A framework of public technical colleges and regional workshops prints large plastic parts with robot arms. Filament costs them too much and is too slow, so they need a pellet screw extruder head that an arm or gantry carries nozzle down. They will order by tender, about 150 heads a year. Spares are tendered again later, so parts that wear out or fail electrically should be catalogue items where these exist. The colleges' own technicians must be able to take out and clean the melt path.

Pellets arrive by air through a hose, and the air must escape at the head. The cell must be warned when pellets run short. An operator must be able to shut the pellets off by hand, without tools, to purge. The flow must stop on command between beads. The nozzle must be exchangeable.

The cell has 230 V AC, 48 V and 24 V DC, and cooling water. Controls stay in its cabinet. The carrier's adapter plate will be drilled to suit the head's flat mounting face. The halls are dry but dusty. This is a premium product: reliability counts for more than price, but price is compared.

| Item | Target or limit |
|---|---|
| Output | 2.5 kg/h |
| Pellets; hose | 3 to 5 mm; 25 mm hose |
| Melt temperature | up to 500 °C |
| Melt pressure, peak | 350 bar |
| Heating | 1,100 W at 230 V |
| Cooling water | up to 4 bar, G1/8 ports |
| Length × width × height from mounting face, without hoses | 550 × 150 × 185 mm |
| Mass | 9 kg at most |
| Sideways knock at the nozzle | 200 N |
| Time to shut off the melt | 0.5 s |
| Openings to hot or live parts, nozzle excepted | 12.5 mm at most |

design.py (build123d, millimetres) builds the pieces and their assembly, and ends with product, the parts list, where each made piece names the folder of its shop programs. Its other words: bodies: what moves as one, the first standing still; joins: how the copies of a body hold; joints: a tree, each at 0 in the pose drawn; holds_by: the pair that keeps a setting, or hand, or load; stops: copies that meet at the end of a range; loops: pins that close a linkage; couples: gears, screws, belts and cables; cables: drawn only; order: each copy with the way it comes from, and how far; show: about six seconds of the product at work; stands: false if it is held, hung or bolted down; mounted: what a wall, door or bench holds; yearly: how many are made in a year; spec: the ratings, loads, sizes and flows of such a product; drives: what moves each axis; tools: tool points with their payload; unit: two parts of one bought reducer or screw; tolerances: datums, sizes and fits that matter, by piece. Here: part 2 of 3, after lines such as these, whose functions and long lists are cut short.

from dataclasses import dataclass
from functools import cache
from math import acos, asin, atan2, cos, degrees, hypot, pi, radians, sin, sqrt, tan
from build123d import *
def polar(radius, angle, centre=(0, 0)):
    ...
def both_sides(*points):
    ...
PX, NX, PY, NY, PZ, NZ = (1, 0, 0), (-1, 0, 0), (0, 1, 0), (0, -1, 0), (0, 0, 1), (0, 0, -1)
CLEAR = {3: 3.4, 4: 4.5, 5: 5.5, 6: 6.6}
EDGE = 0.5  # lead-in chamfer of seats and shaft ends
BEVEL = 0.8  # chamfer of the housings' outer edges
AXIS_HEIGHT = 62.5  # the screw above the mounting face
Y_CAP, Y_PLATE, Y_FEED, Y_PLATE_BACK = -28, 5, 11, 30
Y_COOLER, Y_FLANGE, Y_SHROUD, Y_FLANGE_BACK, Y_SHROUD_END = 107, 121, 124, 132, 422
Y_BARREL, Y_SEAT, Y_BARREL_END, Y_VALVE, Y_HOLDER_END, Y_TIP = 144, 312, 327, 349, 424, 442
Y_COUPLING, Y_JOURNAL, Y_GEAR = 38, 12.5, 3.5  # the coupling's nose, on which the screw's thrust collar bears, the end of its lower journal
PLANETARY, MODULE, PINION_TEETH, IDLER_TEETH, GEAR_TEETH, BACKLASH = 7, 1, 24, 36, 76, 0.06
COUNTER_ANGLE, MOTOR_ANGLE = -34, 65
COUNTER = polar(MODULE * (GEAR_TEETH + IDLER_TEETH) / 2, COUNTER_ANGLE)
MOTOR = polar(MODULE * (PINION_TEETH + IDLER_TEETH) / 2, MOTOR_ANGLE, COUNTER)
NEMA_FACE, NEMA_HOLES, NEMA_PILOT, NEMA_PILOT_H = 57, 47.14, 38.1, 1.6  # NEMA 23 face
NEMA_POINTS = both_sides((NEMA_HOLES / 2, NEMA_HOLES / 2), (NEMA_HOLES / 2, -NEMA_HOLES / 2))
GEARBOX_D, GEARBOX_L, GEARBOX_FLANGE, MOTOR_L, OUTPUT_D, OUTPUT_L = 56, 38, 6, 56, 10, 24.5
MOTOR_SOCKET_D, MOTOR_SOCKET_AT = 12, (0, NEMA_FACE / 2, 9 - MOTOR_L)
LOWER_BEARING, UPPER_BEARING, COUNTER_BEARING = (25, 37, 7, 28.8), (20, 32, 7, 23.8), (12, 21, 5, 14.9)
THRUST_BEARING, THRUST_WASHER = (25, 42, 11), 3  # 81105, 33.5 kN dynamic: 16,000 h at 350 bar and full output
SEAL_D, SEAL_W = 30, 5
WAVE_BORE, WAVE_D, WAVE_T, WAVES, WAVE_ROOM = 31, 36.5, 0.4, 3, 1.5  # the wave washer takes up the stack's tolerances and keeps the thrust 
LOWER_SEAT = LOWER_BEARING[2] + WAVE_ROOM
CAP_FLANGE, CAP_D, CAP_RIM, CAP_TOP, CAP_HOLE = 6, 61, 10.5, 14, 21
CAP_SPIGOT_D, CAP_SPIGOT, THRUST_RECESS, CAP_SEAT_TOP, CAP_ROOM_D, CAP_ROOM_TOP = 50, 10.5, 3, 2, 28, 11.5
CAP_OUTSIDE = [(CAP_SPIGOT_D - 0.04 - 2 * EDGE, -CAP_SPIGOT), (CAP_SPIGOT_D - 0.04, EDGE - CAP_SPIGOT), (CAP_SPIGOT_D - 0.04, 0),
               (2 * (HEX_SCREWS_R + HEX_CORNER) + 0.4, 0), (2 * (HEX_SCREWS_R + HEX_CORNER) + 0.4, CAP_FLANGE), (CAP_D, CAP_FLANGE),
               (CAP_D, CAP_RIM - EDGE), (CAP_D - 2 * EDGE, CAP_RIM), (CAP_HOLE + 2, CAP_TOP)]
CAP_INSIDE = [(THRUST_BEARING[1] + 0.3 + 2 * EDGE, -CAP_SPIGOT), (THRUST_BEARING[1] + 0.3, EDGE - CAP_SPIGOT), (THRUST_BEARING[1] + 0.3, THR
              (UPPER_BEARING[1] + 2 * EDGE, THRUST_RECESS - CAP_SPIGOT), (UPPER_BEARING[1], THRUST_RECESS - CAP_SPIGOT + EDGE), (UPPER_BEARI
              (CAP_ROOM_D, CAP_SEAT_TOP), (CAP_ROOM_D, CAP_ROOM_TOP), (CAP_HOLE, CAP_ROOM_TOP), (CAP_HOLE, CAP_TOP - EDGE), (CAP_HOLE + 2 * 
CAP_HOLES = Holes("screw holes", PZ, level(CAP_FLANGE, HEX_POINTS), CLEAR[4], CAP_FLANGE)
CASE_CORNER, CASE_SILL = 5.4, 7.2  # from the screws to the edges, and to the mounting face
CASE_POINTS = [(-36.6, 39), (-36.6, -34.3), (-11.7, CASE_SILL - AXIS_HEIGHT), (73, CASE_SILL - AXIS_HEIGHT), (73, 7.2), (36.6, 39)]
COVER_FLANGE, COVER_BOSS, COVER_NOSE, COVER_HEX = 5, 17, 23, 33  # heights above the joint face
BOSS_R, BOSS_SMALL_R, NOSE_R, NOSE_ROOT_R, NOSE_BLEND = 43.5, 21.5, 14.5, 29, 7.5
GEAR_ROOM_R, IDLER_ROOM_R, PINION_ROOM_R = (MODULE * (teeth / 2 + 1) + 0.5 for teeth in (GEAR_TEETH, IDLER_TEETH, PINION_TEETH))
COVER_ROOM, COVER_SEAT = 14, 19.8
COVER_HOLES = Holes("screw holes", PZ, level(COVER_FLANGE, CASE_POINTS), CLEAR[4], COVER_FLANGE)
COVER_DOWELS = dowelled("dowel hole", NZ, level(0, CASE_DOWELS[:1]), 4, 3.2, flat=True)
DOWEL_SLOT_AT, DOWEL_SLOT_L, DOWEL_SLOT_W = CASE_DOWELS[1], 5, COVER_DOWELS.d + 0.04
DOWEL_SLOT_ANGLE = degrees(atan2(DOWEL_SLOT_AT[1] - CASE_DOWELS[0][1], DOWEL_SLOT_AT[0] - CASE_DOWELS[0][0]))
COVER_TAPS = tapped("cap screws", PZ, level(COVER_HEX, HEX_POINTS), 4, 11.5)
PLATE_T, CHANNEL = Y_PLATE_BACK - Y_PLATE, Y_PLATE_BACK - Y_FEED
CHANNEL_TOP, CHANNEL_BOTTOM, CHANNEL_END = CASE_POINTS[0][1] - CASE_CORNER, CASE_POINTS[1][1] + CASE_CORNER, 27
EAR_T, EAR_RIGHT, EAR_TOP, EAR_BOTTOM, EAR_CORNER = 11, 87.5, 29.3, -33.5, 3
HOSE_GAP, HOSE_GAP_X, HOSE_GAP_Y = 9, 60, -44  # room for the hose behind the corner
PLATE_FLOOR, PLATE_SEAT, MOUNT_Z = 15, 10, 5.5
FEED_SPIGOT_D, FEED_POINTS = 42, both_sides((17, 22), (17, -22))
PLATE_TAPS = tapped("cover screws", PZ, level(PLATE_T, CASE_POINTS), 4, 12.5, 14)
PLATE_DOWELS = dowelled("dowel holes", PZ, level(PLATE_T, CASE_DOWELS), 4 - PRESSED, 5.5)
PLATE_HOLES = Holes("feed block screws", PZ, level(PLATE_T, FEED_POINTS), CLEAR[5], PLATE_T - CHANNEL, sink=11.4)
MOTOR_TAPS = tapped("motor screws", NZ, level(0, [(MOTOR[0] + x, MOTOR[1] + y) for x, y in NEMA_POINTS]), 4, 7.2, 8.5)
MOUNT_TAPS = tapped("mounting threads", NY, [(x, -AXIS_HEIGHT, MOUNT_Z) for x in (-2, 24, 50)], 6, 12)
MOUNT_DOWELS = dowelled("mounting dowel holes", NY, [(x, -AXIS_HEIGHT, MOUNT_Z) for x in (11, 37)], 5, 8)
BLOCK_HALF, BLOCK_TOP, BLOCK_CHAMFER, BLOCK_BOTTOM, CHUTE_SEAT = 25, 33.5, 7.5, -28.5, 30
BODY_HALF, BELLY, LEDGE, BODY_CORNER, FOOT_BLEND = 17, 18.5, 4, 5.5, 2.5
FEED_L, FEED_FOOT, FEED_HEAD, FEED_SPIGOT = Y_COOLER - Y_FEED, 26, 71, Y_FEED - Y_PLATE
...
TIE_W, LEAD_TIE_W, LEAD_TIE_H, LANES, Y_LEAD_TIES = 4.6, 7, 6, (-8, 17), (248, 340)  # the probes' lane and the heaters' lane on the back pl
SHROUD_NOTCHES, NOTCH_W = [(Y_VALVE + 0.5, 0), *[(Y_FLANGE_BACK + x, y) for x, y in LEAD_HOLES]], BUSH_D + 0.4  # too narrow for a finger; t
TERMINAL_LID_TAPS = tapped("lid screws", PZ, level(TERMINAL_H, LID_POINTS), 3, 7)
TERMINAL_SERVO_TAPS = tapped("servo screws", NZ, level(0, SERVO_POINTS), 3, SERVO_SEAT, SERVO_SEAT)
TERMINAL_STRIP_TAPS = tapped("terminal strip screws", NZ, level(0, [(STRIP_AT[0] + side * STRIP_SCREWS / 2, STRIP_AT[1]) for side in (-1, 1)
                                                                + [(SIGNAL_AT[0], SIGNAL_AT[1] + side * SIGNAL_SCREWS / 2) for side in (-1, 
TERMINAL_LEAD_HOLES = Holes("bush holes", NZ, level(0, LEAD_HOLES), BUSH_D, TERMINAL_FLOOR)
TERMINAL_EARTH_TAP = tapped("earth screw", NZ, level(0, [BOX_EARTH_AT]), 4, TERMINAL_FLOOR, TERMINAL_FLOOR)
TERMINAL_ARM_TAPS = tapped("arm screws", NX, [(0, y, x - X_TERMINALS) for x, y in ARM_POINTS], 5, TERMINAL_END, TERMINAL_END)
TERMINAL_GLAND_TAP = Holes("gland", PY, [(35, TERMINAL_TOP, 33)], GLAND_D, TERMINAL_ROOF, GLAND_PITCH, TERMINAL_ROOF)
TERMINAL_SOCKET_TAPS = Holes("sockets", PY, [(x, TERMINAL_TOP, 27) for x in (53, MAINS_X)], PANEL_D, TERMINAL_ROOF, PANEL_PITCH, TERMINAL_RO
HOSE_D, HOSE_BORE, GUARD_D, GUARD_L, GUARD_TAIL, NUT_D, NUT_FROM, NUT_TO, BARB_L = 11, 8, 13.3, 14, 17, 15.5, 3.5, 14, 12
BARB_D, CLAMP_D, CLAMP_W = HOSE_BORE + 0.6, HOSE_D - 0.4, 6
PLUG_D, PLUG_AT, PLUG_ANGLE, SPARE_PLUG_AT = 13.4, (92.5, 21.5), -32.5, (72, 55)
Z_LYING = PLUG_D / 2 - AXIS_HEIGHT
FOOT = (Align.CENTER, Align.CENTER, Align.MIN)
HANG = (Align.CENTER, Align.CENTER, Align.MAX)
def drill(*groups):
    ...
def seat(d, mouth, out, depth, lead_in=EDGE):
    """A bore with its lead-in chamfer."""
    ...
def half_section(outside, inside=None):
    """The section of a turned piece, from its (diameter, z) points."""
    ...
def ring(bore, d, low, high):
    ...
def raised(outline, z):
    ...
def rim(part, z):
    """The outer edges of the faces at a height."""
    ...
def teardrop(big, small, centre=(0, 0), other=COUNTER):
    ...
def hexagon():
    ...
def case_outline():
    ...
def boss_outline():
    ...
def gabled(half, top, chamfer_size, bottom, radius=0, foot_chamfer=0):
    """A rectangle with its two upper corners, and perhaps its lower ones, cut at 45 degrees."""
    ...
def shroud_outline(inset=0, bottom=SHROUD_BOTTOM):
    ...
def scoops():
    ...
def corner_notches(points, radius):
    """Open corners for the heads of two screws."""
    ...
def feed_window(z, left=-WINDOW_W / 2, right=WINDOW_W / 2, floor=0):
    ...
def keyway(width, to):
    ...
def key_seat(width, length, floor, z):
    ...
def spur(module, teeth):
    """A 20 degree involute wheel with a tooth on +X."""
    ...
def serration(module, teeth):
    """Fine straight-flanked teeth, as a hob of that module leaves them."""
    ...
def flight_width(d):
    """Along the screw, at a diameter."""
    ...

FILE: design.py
def add_flight(low, high, phase):
    """A right-handed flight, turn by turn."""
    land = 360 * LAND / LEAD
    rounded = [FLANK_R_FROM - 2 * FLANK_R * sin(radians(angle)) for angle in range(0, 81, 10)]
    feet = [[polar(d / 2, phase + side * 180 * flight_width(d) / LEAD) for d in rounded] for side in (-1, 1)]
    for k in range(int((high - low - 0.001) // LEAD) + 1):
        rise = min(LEAD, high - low - k * LEAD)
        with BuildSketch(Plane.XY.offset(low + k * LEAD)) as section:
            with BuildLine():
                arc = CenterArc((0, 0), SCREW_D / 2, phase - land / 2, land)
                for end, foot in enumerate(feet):
                    Line(arc @ end, foot[0])
                    Spline(*foot)
                Line(feet[0][-1], feet[1][-1])
            make_face()
        add(Solid.extrude_linear_with_rotation(section.sketch.face(), (0, 0, low + k * LEAD), (0, 0, rise), 360 * rise / LEAD), clean=False)


# ==== Drive end
def make_bearing_cap():
    with BuildPart() as cap:
        revolve(half_section(CAP_OUTSIDE, CAP_INSIDE), Axis.Z)
        extrude(raised(hexagon(), -CAP_SPIGOT), CAP_SPIGOT + CAP_TOP, mode=Mode.INTERSECT)
        chamfer(rim(cap, CAP_FLANGE), EDGE)
        drill(CAP_HOLES)
    return cap.part


def make_gear_cover():
    with BuildPart() as cover:
        extrude(case_outline(), COVER_FLANGE)
        chamfer(rim(cover, 0) + rim(cover, COVER_FLANGE), EDGE)
        extrude(boss_outline(), COVER_BOSS)
        chamfer(rim(cover, COVER_BOSS), BEVEL)
        with BuildSketch() as nose:
            add([teardrop(NOSE_ROOT_R, NOSE_R), hexagon()])
            plain = [*hexagon().vertices(), *teardrop(NOSE_ROOT_R, NOSE_R).vertices()]
            fillet([v for v in nose.vertices() if min(v.distance_to(other) for other in plain) > 0.01], NOSE_BLEND)
        extrude(amount=COVER_NOSE)
        extrude(hexagon(), COVER_HEX)
        chamfer(rim(cover, COVER_HEX), EDGE)
        extrude(teardrop(GEAR_ROOM_R, IDLER_ROOM_R), COVER_ROOM, mode=Mode.SUBTRACT)
        seat(CAP_SPIGOT_D, (0, 0, COVER_HEX), PZ, COVER_HEX - COVER_ROOM)
        seat(COUNTER_BEARING[1], (*COUNTER, COVER_ROOM), NZ, COVER_SEAT - COVER_ROOM)
        seat(COUNTER_BEARING[1] - 3, (*COUNTER, COVER_SEAT), NZ, 0.7, 0)
        with BuildSketch():
            with Locations(DOWEL_SLOT_AT):
                SlotOverall(DOWEL_SLOT_L, DOWEL_SLOT_W, rotation=DOWEL_SLOT_ANGLE)
        extrude(amount=COVER_DOWELS.depth, mode=Mode.SUBTRACT)
        drill(COVER_HOLES, COVER_DOWELS, COVER_TAPS)
    return cover.part


def make_drive_plate():
    with BuildPart() as plate:
        extrude(case_outline(), PLATE_T)
        chamfer(rim(plate, PLATE_T), EDGE)
        with BuildSketch() as ear:
            add(case_outline())
            with Locations((CHANNEL_END, EAR_BOTTOM)):
                Rectangle(EAR_RIGHT - CHANNEL_END, EAR_TOP - EAR_BOTTOM, align=Align.MIN)
            fillet(ear.vertices().group_by(Axis.X)[-1], EAR_CORNER)
            roots = [(CASE_POINTS[5][0] + CASE_CORNER, EAR_TOP, 0), (CASE_POINTS[4][0] + CASE_CORNER, EAR_BOTTOM, 0)]
            fillet([ear.vertices().sort_by_distance(root)[0] for root in roots], BODY_CORNER)
        extrude(amount=EAR_T)
        left = CASE_POINTS[0][0] - CASE_CORNER
        with BuildSketch() as channel:  # takes the feed block's head
            Polygon((left - 1, CHANNEL_BOTTOM - CASE_CORNER), (left, CHANNEL_BOTTOM - CASE_CORNER), (left, CHANNEL_BOTTOM), (CHANNEL_END, CHANNEL_BOTTOM), (CHANNEL_END, CHANNEL_TOP),
                    (left, CHANNEL_TOP), (left, CHANNEL_TOP + CASE_CORNER), (left - 1, CHANNEL_TOP + CASE_CORNER), align=None)
            fillet(channel.vertices().group_by(Axis.X)[-1], BODY_CORNER)
            for x, y in CASE_POINTS[:2]:
                with Locations((left, y)):
                    Rectangle(CASE_CORNER, CASE_CORNER, align=(Align.MIN, Align.MAX if y > 0 else Align.MIN))
            with Locations(*CASE_POINTS[:2]):
                Circle(CASE_CORNER, mode=Mode.SUBTRACT)
        extrude(amount=CHANNEL, mode=Mode.SUBTRACT)
        with BuildSketch():
            with Locations((HOSE_GAP_X, HOSE_GAP_Y)):
                RectangleRounded(40, 40, BODY_CORNER, align=(Align.MIN, Align.MAX))
        extrude(amount=HOSE_GAP, mode=Mode.SUBTRACT)
        extrude(raised(teardrop(IDLER_ROOM_R, PINION_ROOM_R, COUNTER, MOTOR), PLATE_FLOOR), PLATE_T, mode=Mode.SUBTRACT)
        seat(COUNTER_BEARING[1], (*COUNTER, PLATE_FLOOR), PZ, PLATE_FLOOR - PLATE_SEAT)
        seat(COUNTER_BEARING[1] - 3, (*COUNTER, PLATE_SEAT), PZ, 0.7, 0)
        seat(FEED_SPIGOT_D, (0, 0, CHANNEL), NZ, PLATE_T - CHANNEL)
        seat(NEMA_PILOT + 0.05, (*MOTOR, 0), NZ, NEMA_PILOT_H + 0.4, 0.3)
        seat(2 * PINION_ROOM_R, (*MOTOR, 0), NZ, PLATE_FLOOR, 0)
        drill(PLATE_TAPS, PLATE_DOWELS, PLATE_HOLES, MOTOR_TAPS, MOUNT_TAPS, MOUNT_DOWELS)
    return plate.part


def make_coupling():
    with BuildPart() as coupling:
        revolve(half_section(COUPLING_OUTSIDE, COUPLING_INSIDE), Axis.Z)
        extrude(keyway(KEY, KEYWAY_TO), COUPLING_L, mode=Mode.SUBTRACT)
        drill(COUPLING_TAPS)
    return coupling.part


def make_end_washer():
    with BuildPart() as washer:
        revolve(ring(CLEAR[DRAW_TAP.d], WASHER_D, 0, WASHER_T), Axis.Z)
    return washer.part


def make_gear():
    with BuildPart() as gear:
        revolve(half_section(GEAR_OUTSIDE, GEAR_INSIDE), Axis.Z)
        extrude(spur(MODULE, GEAR_TEETH), GEAR_FACE, dir=PZ, mode=Mode.INTERSECT)
        drill(GEAR_HOLES)
    return gear.part


def make_countershaft():
    """The idler, in one piece with its journals."""
    with BuildPart() as shaft:
        revolve(half_section(COUNTER_OUTSIDE), Axis.Z)
        extrude(spur(MODULE, IDLER_TEETH), COUNTER_L, dir=PZ, mode=Mode.INTERSECT)
    return shaft.part


def make_pinion():
    with BuildPart() as pinion:
        revolve(half_section(PINION_OUTSIDE, PINION_INSIDE), Axis.Z)
        extrude(spur(MODULE, PINION_TEETH), PINION_L, dir=PZ, mode=Mode.INTERSECT)
        extrude(keyway(PINION_KEY, PINION_KEYWAY_TO), PINION_L, mode=Mode.SUBTRACT)
        drill(PINION_TAP)
    return pinion.part


# ==== Cold end
def make_feed_block():
    with BuildPart() as block:
        extrude(gabled(BLOCK_HALF, BLOCK_TOP, BLOCK_CHAMFER, BLOCK_BOTTOM), FEED_FOOT)
        with BuildSketch(Plane.XY.offset(FEED_FOOT)) as body:
            with Locations((0, BLOCK_BOTTOM)):
                Rectangle(2 * BLOCK_HALF, CHUTE_SEAT - BLOCK_BOTTOM, align=(Align.CENTER, Align.MIN))
        extrude(amount=FEED_L - FEED_FOOT)
        fillet(block.edges().filter_by(Axis.Z).filter_by_position(Axis.Y, BLOCK_BOTTOM - 1, BLOCK_BOTTOM + 1).filter_by(lambda e: e.center().X > 0), 2.5)
        revolve(half_section([(FEED_SPIGOT_D - 0.04, FEED_L), (FEED_SPIGOT_D - 0.04, FEED_L + FEED_SPIGOT - EDGE), (FEED_SPIGOT_D - 0.04 - 2 * EDGE, FEED_L + FEED_SPIGOT)]), Axis.Z)
        with BuildSketch(Plane.XZ.offset(-LEDGE)):  # the waist
            with Locations(*both_sides((BODY_HALF + BLOCK_HALF / 2, (FEED_FOOT + FEED_HEAD) / 2))):
                RectangleRounded(BLOCK_HALF, FEED_HEAD - FEED_FOOT, BODY_CORNER)
            with Locations(*both_sides((BLOCK_HALF - FOOT_BLEND / 2, FEED_FOOT - FOOT_BLEND / 2))):  # the legs' rounded edges
                Rectangle(FOOT_BLEND, FOOT_BLEND)
            with Locations(*both_sides((BLOCK_HALF - FOOT_BLEND, FEED_FOOT - FOOT_BLEND))):
                Circle(FOOT_BLEND, mode=Mode.SUBTRACT)
        extrude(amount=LEDGE - BLOCK_BOTTOM, mode=Mode.SUBTRACT)
        with BuildSketch(Plane.XZ.offset(BELLY)):  # the belly, which leaves two legs
            Rectangle(2 * BODY_HALF, FEED_FOOT, align=(Align.CENTER, Align.MIN))
            with Locations((0, FEED_FOOT)):
                Rectangle(2 * BLOCK_HALF, FEED_HEAD - FEED_FOOT, align=(Align.CENTER, Align.MIN))
        extrude(amount=-BLOCK_BOTTOM, mode=Mode.SUBTRACT)
        extrude(scoops(), SCOOP_L, mode=Mode.SUBTRACT)
        extrude(feed_window(Y_COOLER - Y_WINDOW, -THROAT_W / 2, RELIEF_X, RELIEF_FLOOR), BLOCK_TOP, mode=Mode.SUBTRACT)
        with BuildSketch(Plane((BRUSH_X, CHUTE_SEAT - BRUSH_BACK, Y_COOLER - Y_WINDOW), x_dir=PZ, z_dir=PY)):  # the brush's seat, which the chute closes
            RectangleRounded(BRUSH_L + 3, BRUSH_BACK + 0.1, 1.6)
        extrude(amount=BRUSH_BACK, mode=Mode.SUBTRACT)
        seat(WHEEL_ROOM_D, (0, 0, 0), NZ, WHEEL_ROOM, 0)
        seat(GATE_BORE, (0, 0, WHEEL_ROOM), NZ, Y_COOLER - Y_LINER_PRESS - WHEEL_ROOM)
        seat(SEAL_D, (0, 0, FEED_L + FEED_SPIGOT), PZ, COLLAR_SEAT, 0)
        seat(LINER_D, (0, 0, FEED_L + FEED_SPIGOT - COLLAR_SEAT), PZ, FEED_L)
        seat(LOWER_BEARING[1], (0, 0, FEED_L + FEED_SPIGOT), PZ, LOWER_SEAT)
        with BuildSketch():
            with Locations(FEED_SLOT_AT):
                SlotOverall(FEED_SLOT_L, FEED_SLOT_W)
        extrude(amount=FEED_DOWELS.depth, mode=Mode.SUBTRACT)
        drill(FEED_TAPS, TIE_TAPS, FEED_DOWELS, FEED_CHUTE_HOLES)
    return block.part


def make_throat_liner():
    with BuildPart() as liner:
        revolve(half_section(LINER_OUTSIDE, LINER_INSIDE), Axis.Z)
        for y, d in LINER_GROOVES:
            revolve(ring(d, GATE_BORE, Y_LINER_END - y - GROOVE_W / 2, Y_LINER_END - y + GROOVE_W / 2), Axis.Z, mode=Mode.SUBTRACT)
        extrude(feed_window(Y_LINER_END - Y_WINDOW, right=RELIEF_X + 1, floor=WINDOW_FLOOR), LINER_D, mode=Mode.SUBTRACT)
    return liner.part


def make_feed_gate():
    """The serrated thumbwheel; its sleeve shuts off the pellets for purging"""
    with BuildPart() as gate:
        revolve(half_section(GATE_OUTSIDE, GATE_INSIDE), Axis.Z)
        extrude(feed_window(Y_GATE - Y_WINDOW), GATE_D, mode=Mode.SUBTRACT)
        with BuildSketch(Plane.XY.offset(Y_GATE - Y_WINDOW)):  # the knife edge
            with Locations(Rot(0, 0, KNIFE_LEAN) * Pos(0, KNIFE_AT)):
                Rectangle(GATE_D / 2, GATE_D / 2, align=(Align.MAX, Align.MIN))
        extrude(amount=KNIFE_L / 2, both=True, mode=Mode.SUBTRACT)
        with BuildSketch():
            SlotArc(Edge.make_circle(STOP_R, start_angle=90, end_angle=90 + GATE_SWING), STOP_SLOT)
        extrude(amount=STOP_SLOT_DEPTH, dir=PZ, mode=Mode.SUBTRACT)
        extrude(raised(serration(WHEEL_MODULE, WHEEL_TEETH), -1), GATE_L + 2, dir=PZ, mode=Mode.INTERSECT)
    return gate.part

def make_cooling_block():
    with BuildPart() as block:
        extrude(gabled(BLOCK_HALF, BLOCK_TOP, BLOCK_CHAMFER, -AXIS_HEIGHT, 2, COOLER_FOOT_CHAMFER), COOLER_T)
        extrude(scoops(), COOLER_T, mode=Mode.SUBTRACT)
        extrude(corner_notches(TIE_TOP, NOTCH_R), COOLER_T - COOLER_EAR, mode=Mode.SUBTRACT)
        revolve(ring(COOLER_BOSS_D, WHEEL_ROOM_D, COOLER_T - WHEEL_ROOM, COOLER_T), Axis.Z, mode=Mode.SUBTRACT)
        step, rise = WATER_Z - JACKET_W / 2, SEAL_LEAD_IN / tan(radians(SEAL_LEAD_ANGLE))
        revolve(half_section([(LINER_END_D, 0), (LINER_END_D, step - rise), (LINER_END_D + 2 * SEAL_LEAD_IN, step), (LINER_D, step),
                              (LINER_D, COOLER_T - rise), (LINER_D + 2 * SEAL_LEAD_IN, COOLER_T)]), Axis.Z, mode=Mode.SUBTRACT)
        with BuildSketch(Plane.XY.offset(WATER_Z - JACKET_W / 2)):  # water jacket, dammed between the two risers
            Circle(JACKET_R)
            Polygon((0, 0), *both_sides(polar(2 * JACKET_R, -JACKET_END)), align=None, mode=Mode.SUBTRACT)
            with Locations(*both_sides(polar(JACKET_R - JACKET_TOOL / 2, -JACKET_END))):
                Circle(JACKET_TOOL / 2)
        extrude(amount=JACKET_W, dir=PZ, mode=Mode.SUBTRACT)
        drill(PORT_TAPS, *CROSS_TAPS, RISER_TAPS, COOLER_MOUNT, *COOLER_TIES, COOLER_BARREL_TAPS, COOLER_FRONT_DOWELS, COOLER_STOP, COOLER_BACK_DOWEL)
        with Locations(*[Plane((x, y + RISER_TAPS.drilled, z), z_dir=PY) for x, y, z in RISER_TAPS.mouths]):  # the drill's point opens into the jacket
            Cone(RISER_TAPS.core / 2, 0, RISER_TAPS.core / 2 / tan(radians(59)), align=FOOT, mode=Mode.SUBTRACT)
    return block.part


def flange_outline(inset, bottom):
    with BuildSketch() as outline:
        add(shroud_outline(inset, bottom))
        with Locations((0, bottom)):
            Rectangle(ARM_END, ARM_TOP - bottom, align=Align.MIN)
        fillet([v for v in outline.vertices() if v.X > 0 and abs(v.Y - ARM_TOP) < 0.1], ARM_CORNER)
    return outline.sketch


def make_flange():
    with BuildPart() as flange:
        extrude(raised(flange_outline(0, SHROUD_BOTTOM - BACK_T), FRAME_T), FLANGE_T - FRAME_T)
        chamfer(rim(flange, FLANGE_T), EDGE)
        extrude(flange_outline(SHROUD_T, SHROUD_BOTTOM), FRAME_T)
        seat(LINER_END_D, (0, 0, FLANGE_T), PZ, FLANGE_T)
        seat(BREAK_D, (0, 0, 0), NZ, BREAK_RECESS, 0)
        drill(FLANGE_HOLES, FLANGE_HEADS, FLANGE_DOWELS, FLANGE_PINS, FLANGE_TAPS, ARM_HOLES, FRAME_BACK_TAPS, *FLANGE_SIDE_TAPS)
    return flange.part


# ==== Pellet inlet
def make_chute():
    with BuildPart() as chute:
        with BuildSketch(Plane.YZ):
            Polygon((0, 1), (1 / tan(radians(CHUTE_SLOPE)), 1), (CHUTE_KNEE - CHUTE_SEAT, CHUTE_RUN), (CHUTE_H, CHUTE_RUN), (CHUTE_H, CHUTE_L),
                    (CHUTE_STEP, CHUTE_L), (CHUTE_STEP, CHUTE_FOOT_L), (0, CHUTE_FOOT_L), align=None)
        extrude(amount=CHUTE_HALF, both=True)
        fillet(chute.edges().filter_by(Axis.Z).group_by(Axis.Y)[-1], CHUTE_CORNER)
        chamfer(rim(chute, CHUTE_L), EDGE)
        with Locations(Plane(CHUTE_AXIS, z_dir=(0, *polar(1, CHUTE_SLOPE)))):
            Cylinder(CHUTE_BORE / 2, 3 * CHUTE_H, mode=Mode.SUBTRACT)
        with Locations(*[(x, y, CHUTE_SCREW_SEAT) for x, y, _ in CHUTE_HOLES.mouths]):
            Cylinder(CHUTE_RECESS / 2, CHUTE_SCREW_SEAT, align=HANG, mode=Mode.SUBTRACT)
        drill(CHUTE_FOOT_TAPS, CHUTE_TOP_TAPS, CHUTE_HOLES)
    return chute.part


def make_inlet_box():
    with BuildPart() as box:
        with BuildSketch() as outline:
            with Locations((0, BOX_BOTTOM)):
                Rectangle(2 * BOX_HALF, BOX_TOP - BOX_BOTTOM, align=(Align.CENTER, Align.MIN))
            fillet(outline.vertices().group_by(Axis.Y)[-1], CHUTE_CORNER)
            fillet(outline.vertices().group_by(Axis.Y)[0], 1.5)
        extrude(amount=BOX_EAR)
        with BuildSketch() as notched:
            add(outline.sketch)
            add(corner_notches(BOX_TOP_POINTS, BOX_NOTCH_R), mode=Mode.SUBTRACT)
        extrude(amount=BOX_L)
        chamfer(rim(box, 0), EDGE)
        chamfer(rim(box, BOX_L), BOX_BEVEL)
        with BuildSketch(Plane.XY.offset(BOX_SEAM)):
            add(notched.sketch)
            offset(amount=-SEAM_DEPTH, mode=Mode.SUBTRACT)
        extrude(amount=SEAM_W / 2, both=True, mode=Mode.SUBTRACT)
        with BuildSketch():
            RectangleRounded(*BOX_ROOM[:3])
        extrude(amount=BOX_ROOM[3], mode=Mode.SUBTRACT)
        seat(SPIGOT_D, (0, 0, BOX_L), PZ, SPIGOT_SEAT, 0.7)
        seat(SPIGOT_THROAT, (0, 0, BOX_L), PZ, BOX_L, 0)
        with BuildSketch(Plane((-BOX_HALF, SENSOR_Y, SENSOR_Z), x_dir=PY, z_dir=PX)):  # the sensor looks in here
            RectangleRounded(EYE_L, EYE_W, EYE_CORNER)
        extrude(amount=EYE_WALL + EYE_CORNER, mode=Mode.SUBTRACT)
        with BuildSketch():  # the bay that brings the pellets up to it
            with Locations((EYE_WALL - BOX_HALF, 0)):
                RectangleRounded(BOX_HALF, BOX_ROOM[1], EYE_CORNER, align=(Align.MIN, Align.CENTER))
        extrude(amount=BOX_ROOM[3], mode=Mode.SUBTRACT)
        drill(BOX_HOLES, BOX_TAPS, SENSOR_TAPS, LOCK_TAP)
    return box.part


def make_spigot():
    with BuildPart() as spigot:
        revolve(half_section(SPIGOT_OUTSIDE, SPIGOT_INSIDE), Axis.Z)
        sides = [Plane((0, 0, 0), x_dir=(*polar(1, AIR_PHASE + 90 + 360 * k / AIR_SLOTS), 0), z_dir=(*polar(1, AIR_PHASE + 360 * k / AIR_SLOTS), 0)) for k in range(AIR_SLOTS)]
        with BuildSketch(*[side.offset(SPIGOT_BORE / 2 - 2) for side in sides]):  # vents for the conveying air
            with Locations(*[(0, z) for z in AIR_ROWS]):
                SlotOverall(AIR_SLOT_L, AIR_SLOT_W)
        extrude(amount=5, mode=Mode.SUBTRACT)
    return spigot.part


def make_sensor_window():
    with BuildPart() as pane:
        with BuildSketch():
            RectangleRounded(SENSOR_L, PANE_W, 1)
            with GridLocations(SENSOR_SCREWS, 0, 2, 1):
                Circle(CLEAR[3] / 2, mode=Mode.SUBTRACT)
        extrude(amount=WINDOW_T)
    return pane.part


# ==== Hot end: all of 13% chromium steel. What wears is hardened and tempered at 520 C, and so keeps its 48 HRC at work; the screw is hard-chromed against galling
def make_screw():
    with BuildPart() as screw:
        revolve(half_section(SCREW_ROOT), Axis.Z)
        extrude(key_seat(KEY, SCREW_KEY_L, SHANK_D / 2 - KEY_SEAT, SCREW_KEY_Z), KEY, mode=Mode.SUBTRACT)
        drill(DRAW_TAP)
        add_flight(0, FLIGHT_L, 0)
    return screw.part


def make_heat_break():
    with BuildPart() as spool:
        revolve(half_section(BREAK_OUTSIDE, BREAK_INSIDE), Axis.Z)
    return spool.part


def make_barrel():
    with BuildPart() as barrel:
        revolve(half_section(BARREL_OUTSIDE, BARREL_INSIDE), Axis.Z)
        with Locations(*[(x, 0, BARREL_FLATS_Z) for x, _ in both_sides((BARREL_FLATS, 0))]):
            Box(BARREL_FLATS, BARREL_D, BARREL_FLATS_L, mode=Mode.SUBTRACT)
        with BuildSketch(Plane((0, 0, 0), x_dir=PZ, z_dir=NY)):
            SlotCenterToCenter(2 * PIN_Z + 1, PIN_D + 0.1)
        extrude(amount=BARREL_D, mode=Mode.SUBTRACT)
        drill(BARREL_HOLES, BARREL_PIN_HOLES, BARREL_TAPS)
    return barrel.part


def make_nozzle_holder():
    """Its pin sets the valve's direction; the union nut draws its face on to the barrel's seat without turning it."""
    with BuildPart() as holder:
        revolve(half_section(HOLDER_OUTSIDE, HOLDER_INSIDE), Axis.Z)
        with Locations(*[(x, 0, VALVE_Z) for x, _ in both_sides((HOLDER_FLATS, 0))]):
            Box(HOLDER_FLATS, HOLDER_D, HOLDER_FLATS_L, mode=Mode.SUBTRACT)
        drill(HOLDER_CROSS, HOLDER_TAP, HOLDER_PIN)
    return holder.part


def make_union_nut():
    with BuildPart() as nut:
        revolve(half_section(UNION_OUTSIDE, UNION_INSIDE), Axis.Z)
        with BuildSketch():
            RegularPolygon(UNION_AF / 2, 6, major_radius=False)
        extrude(amount=UNION_L, mode=Mode.INTERSECT)
    return nut.part


def make_nozzle():
    with BuildPart() as nozzle:
        revolve(half_section(NOZZLE_OUTSIDE, NOZZLE_INSIDE), Axis.Z)
        with BuildSketch():
            RegularPolygon(NOZZLE_AF / 2, 6, major_radius=False)
        extrude(amount=NOZZLE_L, mode=Mode.INTERSECT)
    return nozzle.part


def make_valve_spindle():
    with BuildPart() as spindle:
        revolve(half_section(SPINDLE_OUTSIDE), Axis.Z)
        with BuildSketch(Plane.XY.offset(X_LEVER)):
            Circle(SPINDLE_COLLAR / 2)
            Rectangle(SQUARE - 0.2, SQUARE - 0.2, mode=Mode.SUBTRACT)
        extrude(amount=LEVER_T, mode=Mode.SUBTRACT)
        drill(SPINDLE_TAP, SPINDLE_PORT)
    return spindle.part


def make_valve_lever():
    with BuildPart() as lever:
        extrude(teardrop(SQUARE + 1, LINK_EYE / 2, (0, 0), CRANK), LEVER_T, dir=PZ)
        with BuildSketch():
            RectangleRounded(SQUARE, SQUARE, 0.5)
        extrude(amount=LEVER_T, mode=Mode.SUBTRACT)
        drill(LEVER_TAP)
    return lever.part


def make_valve_link():
    with BuildPart() as link:
        with BuildSketch() as outline:
            Rectangle(LINK_L, LINK_W, align=(Align.MIN, Align.CENTER))
            with Locations((0, 0), (LINK_L, 0)):
                Circle(LINK_EYE / 2)
            fillet([v for v in outline.vertices() if abs(abs(v.Y) - LINK_W / 2) < 0.01], LINK_EYE)
        extrude(amount=LINK_T)
        drill(LINK_EYES)
    return link.part


# ==== Covers
def vents(far_side=False):
    """One side's vents: x along the shroud from its nozzle end, y up. On the far side the outer ones give way to notches"""
    lean = atan2(VENT_TOP - VENT_BOTTOM, VENT_RUN)
    with BuildSketch() as outline:
        for way in (-1, 1):
            for k in range(VENT_COUNT + 1 if not far_side else (1 - way) // 2 + 1):
                top = SHROUD_L / 2 + way * k * VENT_PITCH
                with Locations((top + way * VENT_RUN / 2, (VENT_TOP + VENT_BOTTOM) / 2)):
                    SlotCenterToCenter(hypot(VENT_RUN, VENT_TOP - VENT_BOTTOM), VENT_W, rotation=-way * degrees(lean))
        with Locations((SHROUD_L / 2, VENT_TOP)):  # the chevron's point
            Polygon((0, 0), polar(VENT_W / 2, 90 - degrees(lean)), (0, VENT_W / 2 / cos(lean)), polar(VENT_W / 2, 90 + degrees(lean)), align=None)
        with Locations(*[(SHROUD_SCREW_IN, y) for y in SHROUD_SCREWS_Y], *[(SHROUD_L - SHROUD_SCREW_IN, y) for y in (ARM_SCREWS_Y if far_side else SHROUD_SCREWS_Y)]):
            Circle(CLEAR[3] / 2)
        if far_side:
            for y, height in SHROUD_NOTCHES:
                with Locations((Y_SHROUD_END - y, height + SHROUD_BOTTOM)):
                    SlotCenterToCenter(-2 * SHROUD_BOTTOM, NOTCH_W, rotation=90)
            with Locations((SHROUD_L, SHROUD_BOTTOM)):  # for the flange's arm
                RectangleRounded(2 * FRAME_T + 1, 2 * (ARM_TOP - SHROUD_BOTTOM + 3.5), 1)
    return outline.sketch


def make_shroud():
    with BuildPart() as shroud:
        extrude(shroud_outline(), SHROUD_L)
        extrude(shroud_outline(SHROUD_T), SHROUD_L, mode=Mode.SUBTRACT)
        side = Plane((0, 0, 0), x_dir=PZ, z_dir=NX)
        extrude(side * vents(), SHROUD_HALF, dir=NX, mode=Mode.SUBTRACT)
        extrude(side * vents(far_side=True), SHROUD_HALF, dir=PX, mode=Mode.SUBTRACT)
    return shroud.part


def make_back_plate():
    """X across, Y along the screw from the flange; the slots take the leads' ties"""
    with BuildPart() as plate:
        with BuildSketch():
            Rectangle(2 * SHROUD_HALF, SHROUD_L, align=(Align.CENTER, Align.MIN))
            with Locations(*both_sides((BACK_SCREW_X, SHROUD_SCREW_IN), (BACK_SCREW_X, SHROUD_L - SHROUD_SCREW_IN))):
                Circle(CLEAR[4] / 2, mode=Mode.SUBTRACT)
            with Locations(*[(x + side * (LEAD_TIE_W + BACK_T) / 2, y - Y_SHROUD) for x in LANES for side in (-1, 1) for y in Y_LEAD_TIES]):
                SlotCenterToCenter(TIE_W + 1, BACK_T, rotation=90, mode=Mode.SUBTRACT)
        extrude(amount=BACK_T)
    return plate.part


def make_end_plate():
    with BuildPart() as plate:
        extrude(shroud_outline(SHROUD_T), FRAME_T)
        seat(END_HOLE, (0, 0, 0), NZ, FRAME_T, 0)
        drill(FRAME_BACK_TAPS, *END_SIDE_TAPS)
    return plate.part


def terminal_outline():
    with BuildSketch() as outline:
        with Locations((0, TERMINAL_BOTTOM)):
            RectangleRounded(TERMINAL_L, TERMINAL_TOP - TERMINAL_BOTTOM, 3, align=Align.MIN)
    return outline.sketch


def bay(start, end, floor):
    with BuildSketch(Plane.XY.offset(floor)) as outline:
        with Locations((start, ROOM_BOTTOM)):
            RectangleRounded(end - start, ROOM_TOP - ROOM_BOTTOM, BODY_CORNER, align=Align.MIN)
    return outline.sketch


def make_terminal_box():
    """A wall parts the 230 V bay from the servo and the signals."""
    with BuildPart() as box:
        extrude(terminal_outline(), TERMINAL_H)
        for room in (bay(TERMINAL_END, PARTITION_X, SERVO_SEAT), bay(SERVO_SHELF, PARTITION_X, TERMINAL_FLOOR), bay(PARTITION_X + TERMINAL_WALL, TERMINAL_L - TERMINAL_END, TERMINAL_FLOOR)):
            extrude(room, TERMINAL_H, mode=Mode.SUBTRACT)
        with BuildSketch():
            with Locations(SERVO_AT):
                RectangleRounded(SERVO_W + 1, SERVO_L + 1, 3.2)
        extrude(amount=SERVO_SEAT, mode=Mode.SUBTRACT)
        drill(TERMINAL_LID_TAPS, TERMINAL_SERVO_TAPS, TERMINAL_STRIP_TAPS, TERMINAL_EARTH_TAP, TERMINAL_LEAD_HOLES, TERMINAL_ARM_TAPS, TERMINAL_GLAND_TAP, TERMINAL_SOCKET_TAPS)
    return box.part


def make_terminal_lid():
    with BuildPart() as lid:
        with BuildSketch():
            add(terminal_outline())
            with Locations(*LID_POINTS):
                Circle(CLEAR[3] / 2, mode=Mode.SUBTRACT)
        extrude(amount=LID_T)
    return lid.part


# ==== Standard parts
CAP_HEADS = {3: (5.5, 2.5), 4: (7, 3), 5: (8.5, 4), 6: (10, 5)}  # head and key
BUTTON_HEADS = {3: (5.7, 1.65, 2), 4: (7.6, 2.2, 2.5)}  # head, height and key


def shank(d, length):
    return [(0.76 * d, -length), (d, 0.12 * d - length)]


def socket(key, top, depth):
    with BuildSketch(Plane.XY.offset(top - depth)) as outline:
        RegularPolygon(key / 2, 6, major_radius=False)
    return outline.sketch


@cache
def make_cap_screw(d, length):
    head, key = CAP_HEADS[d]
    with BuildPart() as screw:
        revolve(half_section(shank(d, length) + [(d, 0), (head, 0), (head, 0.9 * d), (0.9 * head, d)]), Axis.Z)
        extrude(socket(key, d, 0.55 * d), d, mode=Mode.SUBTRACT)
    return screw.part


@cache
def make_button_screw(d, length):
    head, height, key = BUTTON_HEADS[d]
    with BuildPart() as screw:
        revolve(half_section(shank(d, length) + [(d, 0), (head, 0), (head, height)]), Axis.Z)
        fillet(screw.edges().group_by(Axis.Z)[-1], 0.8 * height)
        extrude(socket(key, height, 0.6 * height), height, mode=Mode.SUBTRACT)
    return screw.part


def make_countersunk_screw(d, length):
    with BuildPart() as screw:
        revolve(half_section(shank(d, length) + [(d, -0.62 * d), (2.24 * d, 0)]), Axis.Z)
        extrude(socket(0.6 * d, 0, 0.45 * d), d, mode=Mode.SUBTRACT)
    return screw.part


def make_set_screw(d, length):
    with BuildPart() as screw:
        revolve(half_section(shank(d, length) + [(d, 0)]), Axis.Z)
        extrude(socket(d / 2, 0, 0.39 * length), d, mode=Mode.SUBTRACT)
    return screw.part


def make_shoulder_screw(length):
    with BuildPart() as screw:
        revolve(half_section(shank(PIVOT_THREAD, length) + [(PIVOT_THREAD, 0), (PIVOT_D - 0.05, 0), (PIVOT_D - 0.05, PIVOT_L), (8, PIVOT_L), (8, PIVOT_L + 1.5)]), Axis.Z)
        extrude(socket(2.5, PIVOT_L + 1.5, 2), 2, mode=Mode.SUBTRACT)
    return screw.part


def make_nut(d, across_flats, height):
    with BuildPart() as nut:
        with BuildSketch():
            RegularPolygon(across_flats / 2, 6, major_radius=False)
            Circle(d / 2, mode=Mode.SUBTRACT)
        extrude(amount=height)
    return nut.part


def make_disc_spring():
    """As it sits under its screw, pressed part of the way."""
    with BuildPart() as disc:
        revolve(half_section([(DISC_D, 0), (DISC_D, DISC_T)], [(DISC_BORE, DISC_H - DISC_T), (DISC_BORE, DISC_H)]), Axis.Z)
    return disc.part


def make_dowel(d, length):
    with BuildPart() as pin:
        Cylinder(d / 2, length, align=FOOT)
        chamfer(pin.edges().filter_by(GeomType.CIRCLE), d / 10)
    return pin.part


def make_key(width, length):
    with BuildPart() as key:
        extrude(key_seat(width, length, 0, 0), width)
    return key.part


def make_ring(bore, d, height):
    with BuildPart() as part:
        revolve(ring(bore, d, 0, height), Axis.Z)
    return part.part


def ball_track(bearing, play=0):
    with BuildSketch(Plane.XZ) as track:
        with Locations(((bearing[0] + bearing[1]) / 4, bearing[2] / 2)):
            Circle(0.15 * (bearing[1] - bearing[0]) + play)
        Rectangle(bearing[3] + 1, 2 * bearing[2], mode=Mode.INTERSECT)
    return track.sketch


def make_inner_ring(bearing):
    with BuildPart() as inner:
        revolve(ring(bearing[0], bearing[3], 0, bearing[2]), Axis.Z)
        revolve(ball_track(bearing, 0.03), Axis.Z, mode=Mode.SUBTRACT)
    return inner.part


def make_outer_ring(bearing):
    """The outer ring with the balls and seals."""
    with BuildPart() as outer:
        revolve(ring(bearing[3] + 0.5, bearing[1], 0, bearing[2]), Axis.Z)
        chamfer(outer.edges().filter_by(GeomType.CIRCLE).group_by(SortBy.RADIUS)[-1], 0.3)
        revolve(ball_track(bearing), Axis.Z)
    return outer.part


def make_thrust_race():
    """The housing washer with the rollers and their cage."""
    bore, d, height = THRUST_BEARING
    with BuildPart() as race:
        revolve(ring(bore + 1, d, height - THRUST_WASHER, height), Axis.Z)
        revolve(ring((bore + d) / 2 - 5, (bore + d) / 2 + 5, THRUST_WASHER, height - THRUST_WASHER), Axis.Z)
        revolve(ring(bore + 1, d - 1, height / 2 - 1.5, height / 2 + 1.5), Axis.Z)
    return race.part

def make_wave_washer():
    """Its crests are drawn 0.1 into the seat's floor and the outer ring."""
    steps, swing = 12, (WAVE_ROOM + 0.2 - WAVE_T) / 2
    with BuildPart() as wave:
        for k in range(steps + 1):
            with BuildSketch(Plane.XZ.rotated((0, 0, 360 / WAVES * k / steps))):
                with Locations(((WAVE_BORE + WAVE_D) / 4, WAVE_ROOM / 2 + swing * sin(2 * pi * k / steps))):
                    Rectangle((WAVE_D - WAVE_BORE) / 2, WAVE_T)
        loft()
    with BuildPart() as washer:
        with PolarLocations(0, WAVES):
            add(wave.part)
    return washer.part


def make_o_ring(bore, cord):
    with BuildPart() as seal:
        Torus((bore + cord) / 2, cord / 2)
    return seal.part


def make_lip_seal():
    with BuildPart() as seal:
        revolve(half_section([(SEAL_D + 0.15, 0), (SEAL_D + 0.15, SEAL_W)], [(SCREW_D, 0), (SCREW_D, 1), (SEAL_D - 6, 3.5), (SEAL_D - 6, SEAL_W)]), Axis.Z)
    return seal.part


def make_e_clip():
    with BuildPart() as clip:
        with BuildSketch():
            Circle(CLIP_D)
            Circle(CLIP_D / 2, mode=Mode.SUBTRACT)
            Polygon((0, 0), polar(2 * CLIP_D, -35), polar(2 * CLIP_D, 35), align=None, mode=Mode.SUBTRACT)
        extrude(amount=CLIP_T)
    return clip.part


def make_circlip():
    with BuildPart() as clip:
        with BuildSketch():
            with Locations((0, 0.6)):
                Circle(CIRCLIP_D / 2 + 2.5)
            with Locations(*both_sides((3.4, -CIRCLIP_D / 2 - 1.9))):
                Circle(2.4)
                Circle(1, mode=Mode.SUBTRACT)
            Circle(CIRCLIP_D / 2, mode=Mode.SUBTRACT)
            Rectangle(2.4, CIRCLIP_D, align=(Align.CENTER, Align.MAX), mode=Mode.SUBTRACT)
        extrude(amount=CIRCLIP_T)
    return clip.part


def make_brush():
    """Its back lies on z = 0; the bristles are drawn as one strip"""
    with BuildPart() as brush:
        Box(BRUSH_BACK, BRUSH_L, BRUSH_BACK, align=FOOT)
        Box(BRISTLE_W, WINDOW_L - 0.4, CHUTE_SEAT - BRUSH_BACK - BRISTLE_TIP, align=HANG)
    return brush.part


# ==== Bought units
def make_gearbox_housing():
    with BuildPart() as housing:
        with BuildSketch():
            RectangleRounded(NEMA_FACE, NEMA_FACE, 4)
            with Locations(*NEMA_POINTS):
                Circle(CLEAR[4] / 2, mode=Mode.SUBTRACT)
        extrude(amount=-GEARBOX_FLANGE)
        Cylinder(GEARBOX_D / 2, GEARBOX_L, align=HANG)
        Cylinder(NEMA_PILOT / 2, NEMA_PILOT_H, align=FOOT)
        seat(OUTPUT_D + 2.1, (0, 0, NEMA_PILOT_H), PZ, 20, 0)
        seat(42, (0, 0, -GEARBOX_L), NZ, GEARBOX_L - 12, 0)
    return housing.part


def make_gearbox_carrier():
    shoulder = Y_PLATE_BACK - Y_PINION
    with BuildPart() as carrier:
        revolve(half_section([(41, -32), (41, -12.1), (OUTPUT_D + 2, -12.1), (OUTPUT_D + 2, shoulder), (OUTPUT_D, shoulder), (OUTPUT_D, OUTPUT_L - EDGE), (OUTPUT_D - 1, OUTPUT_L)]), Axis.Z)
        seat(14.5, (0, 0, -32), NZ, 16, 0)
        extrude(key_seat(PINION_KEY, PINION_KEY_L, OUTPUT_D / 2 - PINION_KEY_SEAT, shoulder + PINION_L / 2), PINION_KEY, mode=Mode.SUBTRACT)
    return carrier.part


def make_stepper_stator():
    with BuildPart() as stator:
        with BuildSketch():
            Rectangle(NEMA_FACE, NEMA_FACE)
            with Locations(*[(1.2 * x, 1.2 * y) for x, y in NEMA_POINTS]):
                RectangleRounded(19, 19, 4.5, mode=Mode.SUBTRACT)
        extrude(amount=-MOTOR_L)
        revolve(half_section([(8.1, 4 - MOTOR_L), (8.1, 10 - MOTOR_L), (36, 10 - MOTOR_L), (36, -10), (8.1, -10), (8.1, 0)]), Axis.Z, mode=Mode.SUBTRACT)
        seat(MOTOR_SOCKET_D, MOTOR_SOCKET_AT, PY, PANEL_BACK + 1, 0)
    return stator.part


def make_stepper_rotor():
    """The rotor, with the sun gear on its shaft."""
    with BuildPart() as rotor:
        revolve(half_section([(8, 4.1 - MOTOR_L), (8, 10.1 - MOTOR_L), (35.5, 10.1 - MOTOR_L), (35.5, -10.1), (8, -10.1), (8, 6), (14, 6), (14, 21.5)]), Axis.Z)
    return rotor.part


def make_heater(turns, d):
    """A flat-section spiral heater, which begins at its cold end."""
    radius = (d - COIL_GRIP + COIL_T) / 2
    with BuildPart() as heater:
        with BuildLine() as coil:
            Helix(COIL_PITCH, COIL_PITCH * turns, radius)
        with BuildSketch(Plane.XZ):
            with Locations((radius, 0)):
                Rectangle(COIL_T, COIL_W)
        sweep(path=coil.line, is_frenet=True)
        with Locations(Plane((radius - 0.4, 0, 0), z_dir=PX)):
            Cylinder(2.4, COLD_END + 0.4, align=FOOT)
    return heater.part


def make_probe():
    with BuildPart() as probe:
        revolve(half_section(shank(PROBE_D, PROBE_THREAD) + [(PROBE_D, 0), (4, 0), (4, PROBE_L)]), Axis.Z)
        with BuildSketch(Plane.XY.offset(COIL_T + 1)):
            RegularPolygon(3.5, 6, major_radius=False)
        extrude(amount=3.5)
    return probe.part


def make_insulation(side):
    """One of two half shells, with eyes for the leads and the valve's spindle."""
    end = Y_SLEEVE[-1]
    bores = (HOLDER_D + 2 * (COIL_T - SLEEVE_SQUEEZE), UNION_CORNERS + 1, BARREL_D + 2 * (COIL_T - SLEEVE_SQUEEZE))
    inside = [(d, end - y) for k, d in enumerate(bores) for y in (Y_SLEEVE[-1 - k], Y_SLEEVE[-2 - k])]
    eyes = [(COLD_ANGLE, y, 6) for y, *_ in HEATERS] + [(-90, y, 9) for y in Y_PROBES] + [(0, Y_VALVE, SPINDLE_D + 3)]
    with BuildPart() as sleeve:
        revolve(half_section([(SLEEVE_D, 0), (SLEEVE_D, end - Y_SLEEVE[0])], inside), Axis.Z)
        for angle, y, d in eyes:
            seat(d, (*polar(SLEEVE_D / 2, angle), end - y), (*polar(1, angle), 0), SLEEVE_D / 2, 0)
        split(bisect_by=Plane.XZ, keep=side)
    return sleeve.part


def make_cut_out():
    with BuildPart() as switch:
        revolve(half_section(shank(4, 6) + [(4, 0), (14, 0), (14, 10)]), Axis.Z)
        with Locations((0, 0, 10)), GridLocations(8, 0, 2, 1):
            Box(0.8, 4.8, 6, align=FOOT)
    return switch.part


def make_earth_lug():
    with BuildPart() as lug:
        with BuildSketch():
            Circle(4)
            Rectangle(4, 11, align=(Align.CENTER, Align.MAX))
            Circle(2.15, mode=Mode.SUBTRACT)
        extrude(amount=0.8)
        with Locations((0, -9, 0)):
            Cylinder(2, 6, align=FOOT)
    return lug.part


def make_servo_case():
    with BuildPart() as case:
        with BuildSketch():
            with Locations((SERVO_OFFSET, 0)):
                RectangleRounded(SERVO_L, SERVO_W, 3)
        extrude(amount=SERVO_H)
        with BuildSketch(Plane.XY.offset(SERVO_EAR_AT)):
            with Locations((SERVO_OFFSET, 0)):
                RectangleRounded(SERVO_EARS, SERVO_W - 2, 2)
                with GridLocations(*SERVO_HOLES, 2, 2):
                    Circle(CLEAR[3] / 2, mode=Mode.SUBTRACT)
        extrude(amount=SERVO_EAR_T)
        seat(SPLINE_D + 0.1, (0, 0, 0), NZ, 4, 0)
        seat(12.2, (0, 0, 4), NZ, 3.2, 0)
    return case.part


def make_servo_output():
    """The output gear with its spline."""
    with BuildPart() as output:
        revolve(half_section([(SPLINE_D, -0.5), (SPLINE_D, 4.1), (12, 4.1), (12, 7.1)]), Axis.Z)
        extrude(raised(serration(*SPLINE), -SPLINE_L), SPLINE_L, dir=PZ)
        seat(3, (0, 0, -SPLINE_L), NZ, 6, 0)
    return output.part


def make_servo_horn():
    with BuildPart() as horn:
        extrude(teardrop(6, LINK_EYE / 2 - 1, (0, 0), HORN_CRANK), HORN_T, dir=PZ)
        Cylinder(4.5, X_SERVO - X_LEVER - 1, align=FOOT)
        extrude(raised(serration(*SPLINE), X_SERVO - X_LEVER - SPLINE_L), SPLINE_L, dir=PZ, mode=Mode.SUBTRACT)
        seat(CLEAR[3], (0, 0, 0), NZ, HORN_T, 0)
        seat(PIVOT_THREAD, (*HORN_CRANK, 0), NZ, HORN_T, 0)
    return horn.part


def make_terminal_strip(length, screws, poles, hole):
    with BuildPart() as strip:
        Box(length, STRIP_W, STRIP_H, align=FOOT)
        with Locations((0, 0, STRIP_H)):
            with GridLocations(screws, 0, 2, 1):
                CounterBoreHole(CLEAR[3] / 2, 3, STRIP_H - 4)
            with GridLocations(length / poles, STRIP_ROWS, poles, 2):
                Hole(hole / 2, 5)
    return strip.part


def make_socket(d):
    """A keyed socket that screws into its wall from outside."""
    with BuildPart() as plug:
        revolve(half_section([(d - 2, -PANEL_BACK), (d - 2, -PANEL_THREAD), (d, -PANEL_THREAD), (d, 12.5)]), Axis.Z)
        with BuildSketch():
            RegularPolygon(d / 2 + 1.5, 6, major_radius=False, rotation=30)
        extrude(amount=2.5)
        seat(d - 3, (0, 0, 12.5), PZ, 8, 0)
        with Locations((0, 0, 4.5)):
            with PolarLocations(d / 5, 4 if d < 14 else 5, 45):
                Cylinder(0.5, 6, align=FOOT)
            with Locations((0, d / 2 - 1.6)):
                Box(1.4, 1.4, 7, align=FOOT)
    return plug.part


def make_bush():
    """Its tail takes the leads across the air gap and through the shroud."""
    with BuildPart() as bush:
        revolve(half_section([(BUSH_D, -BUSH_L), (BUSH_D, -1), (BUSH_D + 2.5, -1), (BUSH_D + 2.5, 0), (BUSH_D, 0), (BUSH_D, TERMINAL_FLOOR), (BUSH_D + 2.5, TERMINAL_FLOOR), (BUSH_D + 2.5, TERMINAL_FLOOR + 1)],
                             [(BUSH_D - 2, -BUSH_L), (BUSH_D - 2, TERMINAL_FLOOR + 1)]), Axis.Z)
    return bush.part


def make_gland():
    with BuildPart() as gland:
        revolve(half_section([(GLAND_D, -GLAND_THREAD), (GLAND_D, 0), (GLAND_AF - 1, 0), (GLAND_AF - 1, GLAND_L - 1.5), (GLAND_AF - 4, GLAND_L)], [(5.1, -GLAND_THREAD), (5.1, GLAND_L)]), Axis.Z)
        with BuildSketch(Plane.XY, Plane.XY.offset(5)):
            RegularPolygon(GLAND_AF / 2, 6, major_radius=False, rotation=30)
            Circle(GLAND_D / 2, mode=Mode.SUBTRACT)
        extrude(amount=3.5)
    return gland.part


def make_lead_tie():
    """Round the leads and the web between two slots of the back plate."""
    with BuildPart() as band:
        with BuildSketch():
            with Locations((0, -0.3)):
                RectangleRounded(LEAD_TIE_W + 0.6, LEAD_TIE_H + 0.6, 0.5, align=(Align.CENTER, Align.MIN))
            Rectangle(LEAD_TIE_W, LEAD_TIE_H, align=(Align.CENTER, Align.MIN), mode=Mode.SUBTRACT)
        extrude(amount=TIE_W / 2, both=True)
    return band.part


def potting():
    """The outline of the sensor's potted electronics, with the cable's entry."""
    with BuildSketch() as outline:
        Rectangle(32.4, SENSOR_W - 1.2)
        Rectangle(8.4, SENSOR_W / 2 + 5.4, align=(Align.CENTER, Align.MAX))
    return outline.sketch


def make_sensor_case():
    with BuildPart() as case:
        Box(SENSOR_L, SENSOR_W, SENSOR_T, align=FOOT)
        with BuildSketch(Plane.XY.offset(SENSOR_SEAT)):  # ribbed ends
            with GridLocations(SENSOR_SCREWS, 0, 2, 1):
                with GridLocations(3.8, 4.6, 2, 4):
                    Rectangle(3, 3.7)
                Circle(3.6, mode=Mode.SUBTRACT)
                Circle(3)
        extrude(amount=SENSOR_T, mode=Mode.SUBTRACT)
        extrude(raised(potting(), 1), SENSOR_T, mode=Mode.SUBTRACT)
        with GridLocations(SENSOR_SCREWS, 0, 2, 1):
            Hole(CLEAR[3] / 2)
        for x in (-7.5, 7.5):  # trimmer and lamp
            seat(2.6, (x, SENSOR_W / 2, SENSOR_T / 2), PY, 0.4, 0)
    return case.part


def make_sensor_module():
    with BuildPart() as module:
        extrude(potting(), SENSOR_T - 1.4)
        with Locations((0, -SENSOR_W / 2 - 2.7, SENSOR_SEAT - 1)), GridLocations(4.4, 0, 2, 1):
            Box(2.8, 4.4, SENSOR_T, align=FOOT, mode=Mode.SUBTRACT)
    return module.part


def make_port_plug():
    with BuildPart() as plug:
        revolve(half_section(shank(6, 3.5) + [(6, 0), (13.8, 0), (13.8, 1.7), (13, 2.2)]), Axis.Z)
        extrude(socket(4, 2.2, 2.6), 3, mode=Mode.SUBTRACT)
    return plug.part


def make_hose_fitting():
    with BuildPart() as fitting:
        revolve(half_section([(G_EIGHTH - 1, -G_LENGTH), (G_EIGHTH, 0.5 - G_LENGTH), (G_EIGHTH, 0), (NUT_D - 1, 0), (NUT_D - 1, NUT_FROM - 0.5), (13, NUT_FROM - 0.5), (13, 7),
                              (BARB_D, 7), (BARB_D, 6 + BARB_L), (HOSE_BORE - 1, 8 + BARB_L)], [(5.5, -G_LENGTH), (5.5, 8 + BARB_L)]), Axis.Z)
    return fitting.part


def make_hose_nut():
    with BuildPart() as nut:
        revolve(half_section([(NUT_D, NUT_FROM), (NUT_D, NUT_TO - 3), (GUARD_D + 0.4, NUT_TO)], [(13, NUT_FROM), (13, 8), (HOSE_D, 10), (HOSE_D, NUT_TO)]), Axis.Z)
        for lean in (-35, 35):  # diamond knurl
            with Locations((0, 0, (NUT_FROM + NUT_TO - 3) / 2)), PolarLocations(NUT_D / 2 + 0.1, 20, 4.5):
                Box(1.4, 0.6, 10, rotation=(lean, 0, 0), mode=Mode.SUBTRACT)
    return nut.part


def make_hose(side):
    """A coolant lead with its kink guard, from the port on that side; the origin is on the screw's axis."""
    start, guard = Vector(side * PORT_X, Y_COOLER - 7, PORT_Y), Y_COOLER - NUT_TO
    end, way = (Vector(*PLUG_AT, Z_LYING), Vector(*polar(1, PLUG_ANGLE))) if side < 0 else (Vector(*SPARE_PLUG_AT, Z_LYING), Vector(PX))
    bend = Vector(start.X, guard - GUARD_L, PORT_Y)
    middle, ways = ([(-15.5, 62, -43.5), (12, 38.5, -52), (55, 38, Z_LYING)], [(0.15, -1, -0.12), (1, -0.1, -0.15), (1, -0.1, 0)]) if side < 0 else ([], [])
    with BuildPart() as hose:
        with BuildLine() as route:
            Line(start, bend)
            bow = Spline(bend, *middle, end - way * BARB_L, tangents=[NY, *ways, way])
            Line(end - way * BARB_L, end)
        with BuildSketch(Plane(start, z_dir=NY)):
            Circle(HOSE_D / 2)
            Circle(HOSE_BORE / 2, mode=Mode.SUBTRACT)
        sweep(path=route.wire())
        with BuildSketch(Plane((start.X, guard, PORT_Y), z_dir=NY)):
            Circle(GUARD_D / 2)
            Circle(HOSE_D / 2 - 0.5, mode=Mode.SUBTRACT)
        extrude(amount=GUARD_L - 0.5)
        sleeve = bow.trim(0, GUARD_TAIL / bow.length)  # the guard's thinner second length
        with BuildSketch(Plane(bend, z_dir=NY)):
            Circle(GUARD_D / 2 - 0.6)
            Circle(HOSE_D / 2 - 0.5, mode=Mode.SUBTRACT)
        sweep(path=sleeve)
    return hose.part


def make_hose_clamp():
    with BuildPart() as clamp:
        with BuildSketch():
            Circle(CLAMP_D / 2 + 0.6)
            with Locations((CLAMP_D / 2 + 1.2, 0)):
                RectangleRounded(3, 5, 0.8)
            Circle(CLAMP_D / 2, mode=Mode.SUBTRACT)
        extrude(amount=CLAMP_W)
    return clamp.part


def make_quick_plug():
    with BuildPart() as plug:
        revolve(half_section([(HOSE_BORE - 1, 1 - BARB_L), (BARB_D, 3 - BARB_L), (BARB_D, 0), (PLUG_D, 0), (PLUG_D, 15.2), (PLUG_D - 3, 15.2), (PLUG_D - 3, 17), (PLUG_D - 0.4, 17), (PLUG_D - 2.4, 19), (7.4, 19),
                              (7.4, 20.6), (9, 21), (9, 21.8), (7, 22.4), (7, 23.2), (8.8, 23.8), (8.8, 24.6), (6.8, 25.4), (6.8, 35.2), (5.8, 36)], [(4, 1 - BARB_L), (4, 36)]), Axis.Z)
    return plug.part


# ==== Places
def stack(y, at=(0, 0), turn=0):
    """On the screw's axis, or one beside it, with Z toward the drive."""
    return Location(Plane((at[0], y, AXIS_HEIGHT + at[1]), x_dir=PX, z_dir=NY)) * Rot(0, 0, turn)


def sideways(x, y, z=0):
    """With Z toward the motor side and X toward the nozzle."""
    return Location(Plane((x, y, AXIS_HEIGHT + z), x_dir=PY, z_dir=PX))


def facing(point, out):
    return Location(Plane(point, z_dir=out))


def over(place, holes, lift=0):
    """The places of the screws or pins in a set of holes, lifted by what they clamp."""
    return [place * facing(mouth, holes.out) * Pos(0, 0, lift) for mouth in holes.mouths]


def spot(x, y, z):
    return [round(x, 3), round(y, 3), round(AXIS_HEIGHT + z, 3)]


SCREW_TURN, COUNTER_TURN = COUNTER_ANGLE + 180, COUNTER_ANGLE + 180 + 180 / IDLER_TEETH
PINION_TURN = MOTOR_ANGLE + 180 + 180 / PINION_TEETH + (MOTOR_ANGLE - COUNTER_TURN) * IDLER_TEETH / PINION_TEETH
Y_MOTOR_BACK = Y_PLATE_BACK + GEARBOX_L + MOTOR_L

if __name__ == "__main__":
    cover, plate, feed, cooler, flange = stack(Y_PLATE), stack(Y_PLATE_BACK), stack(Y_COOLER), stack(Y_FLANGE), stack(Y_FLANGE_BACK)
    coupling, screw = stack(Y_COUPLING, turn=SCREW_TURN), stack(Y_SCREW, turn=SCREW_TURN)
    counter, output = stack(Y_COUNTER, COUNTER, COUNTER_TURN), stack(Y_PLATE_BACK, MOTOR, PINION_TURN)
    pinion, stepper = stack(Y_PINION, MOTOR, PINION_TURN), stack(Y_PLATE_BACK + GEARBOX_L, MOTOR)
    chute, box = stack(Y_CHUTE_FOOT, (0, CHUTE_SEAT)), stack(Y_BOX, (0, INLET_HEIGHT))
    pane = box * Location(Plane((-BOX_HALF, SENSOR_Y, SENSOR_Z), x_dir=PY, z_dir=NX)) * Rot(0, 0, 180)
    sensor = pane * Pos(0, 0, WINDOW_T)
    barrel, holder, end = stack(Y_BARREL_END), stack(Y_HOLDER_END), stack(Y_SHROUD_END)
    valve, servo, terminals = sideways(0, Y_VALVE), sideways(X_SERVO, Y_SERVO, Z_SERVO), sideways(X_TERMINALS, Y_FLANGE_BACK)
    horn = sideways(X_LEVER, Y_SERVO, Z_SERVO)
    heaters = [stack(y, turn=COLD_ANGLE) * Rot(90 + 90 * way, 0, 0) for y, way, *_ in HEATERS]
    barrel_seats = [barrel * facing((*point, BARREL_L - BARREL_FLANGE_T), NZ) for point in BARREL_POINTS]
    discs = [Pos(0, 0, k * DISC_T) for k in range(DISCS)]
    ports = over(cooler, PORT_TAPS)
    plugs = [Location(Plane(spot(*at, Z_LYING), x_dir=PZ, z_dir=(*polar(1, angle), 0))) for at, angle in ((PLUG_AT, PLUG_ANGLE), (SPARE_PLUG_AT, 0))]
    inner, outer = make_inner_ring(COUNTER_BEARING), make_outer_ring(COUNTER_BEARING)
    counter_seats = [counter, counter * Pos(0, 0, COUNTER_L - COUNTER_BEARING[2])]
    countersunk, short_dowel, long_dowel = make_countersunk_screw(5, 16), make_dowel(4, 8), make_dowel(3, 12)
    riser_plug, port_plug, probe = make_set_screw(6, 6), make_port_plug(), make_probe()
    fitting, nut, quick_plug, plug_ring = make_hose_fitting(), make_hose_nut(), make_quick_plug(), make_o_ring(PLUG_D - 3.4, 1.7)
    tie, disc, barrel_dowel = make_ring(SLEEVE_D - 0.4, SLEEVE_D + 0.2, TIE_W), make_disc_spring(), make_dowel(6, 26)
    bush, lead_tie, panel_socket = make_bush(), make_lead_tie(), make_socket(PANEL_D)
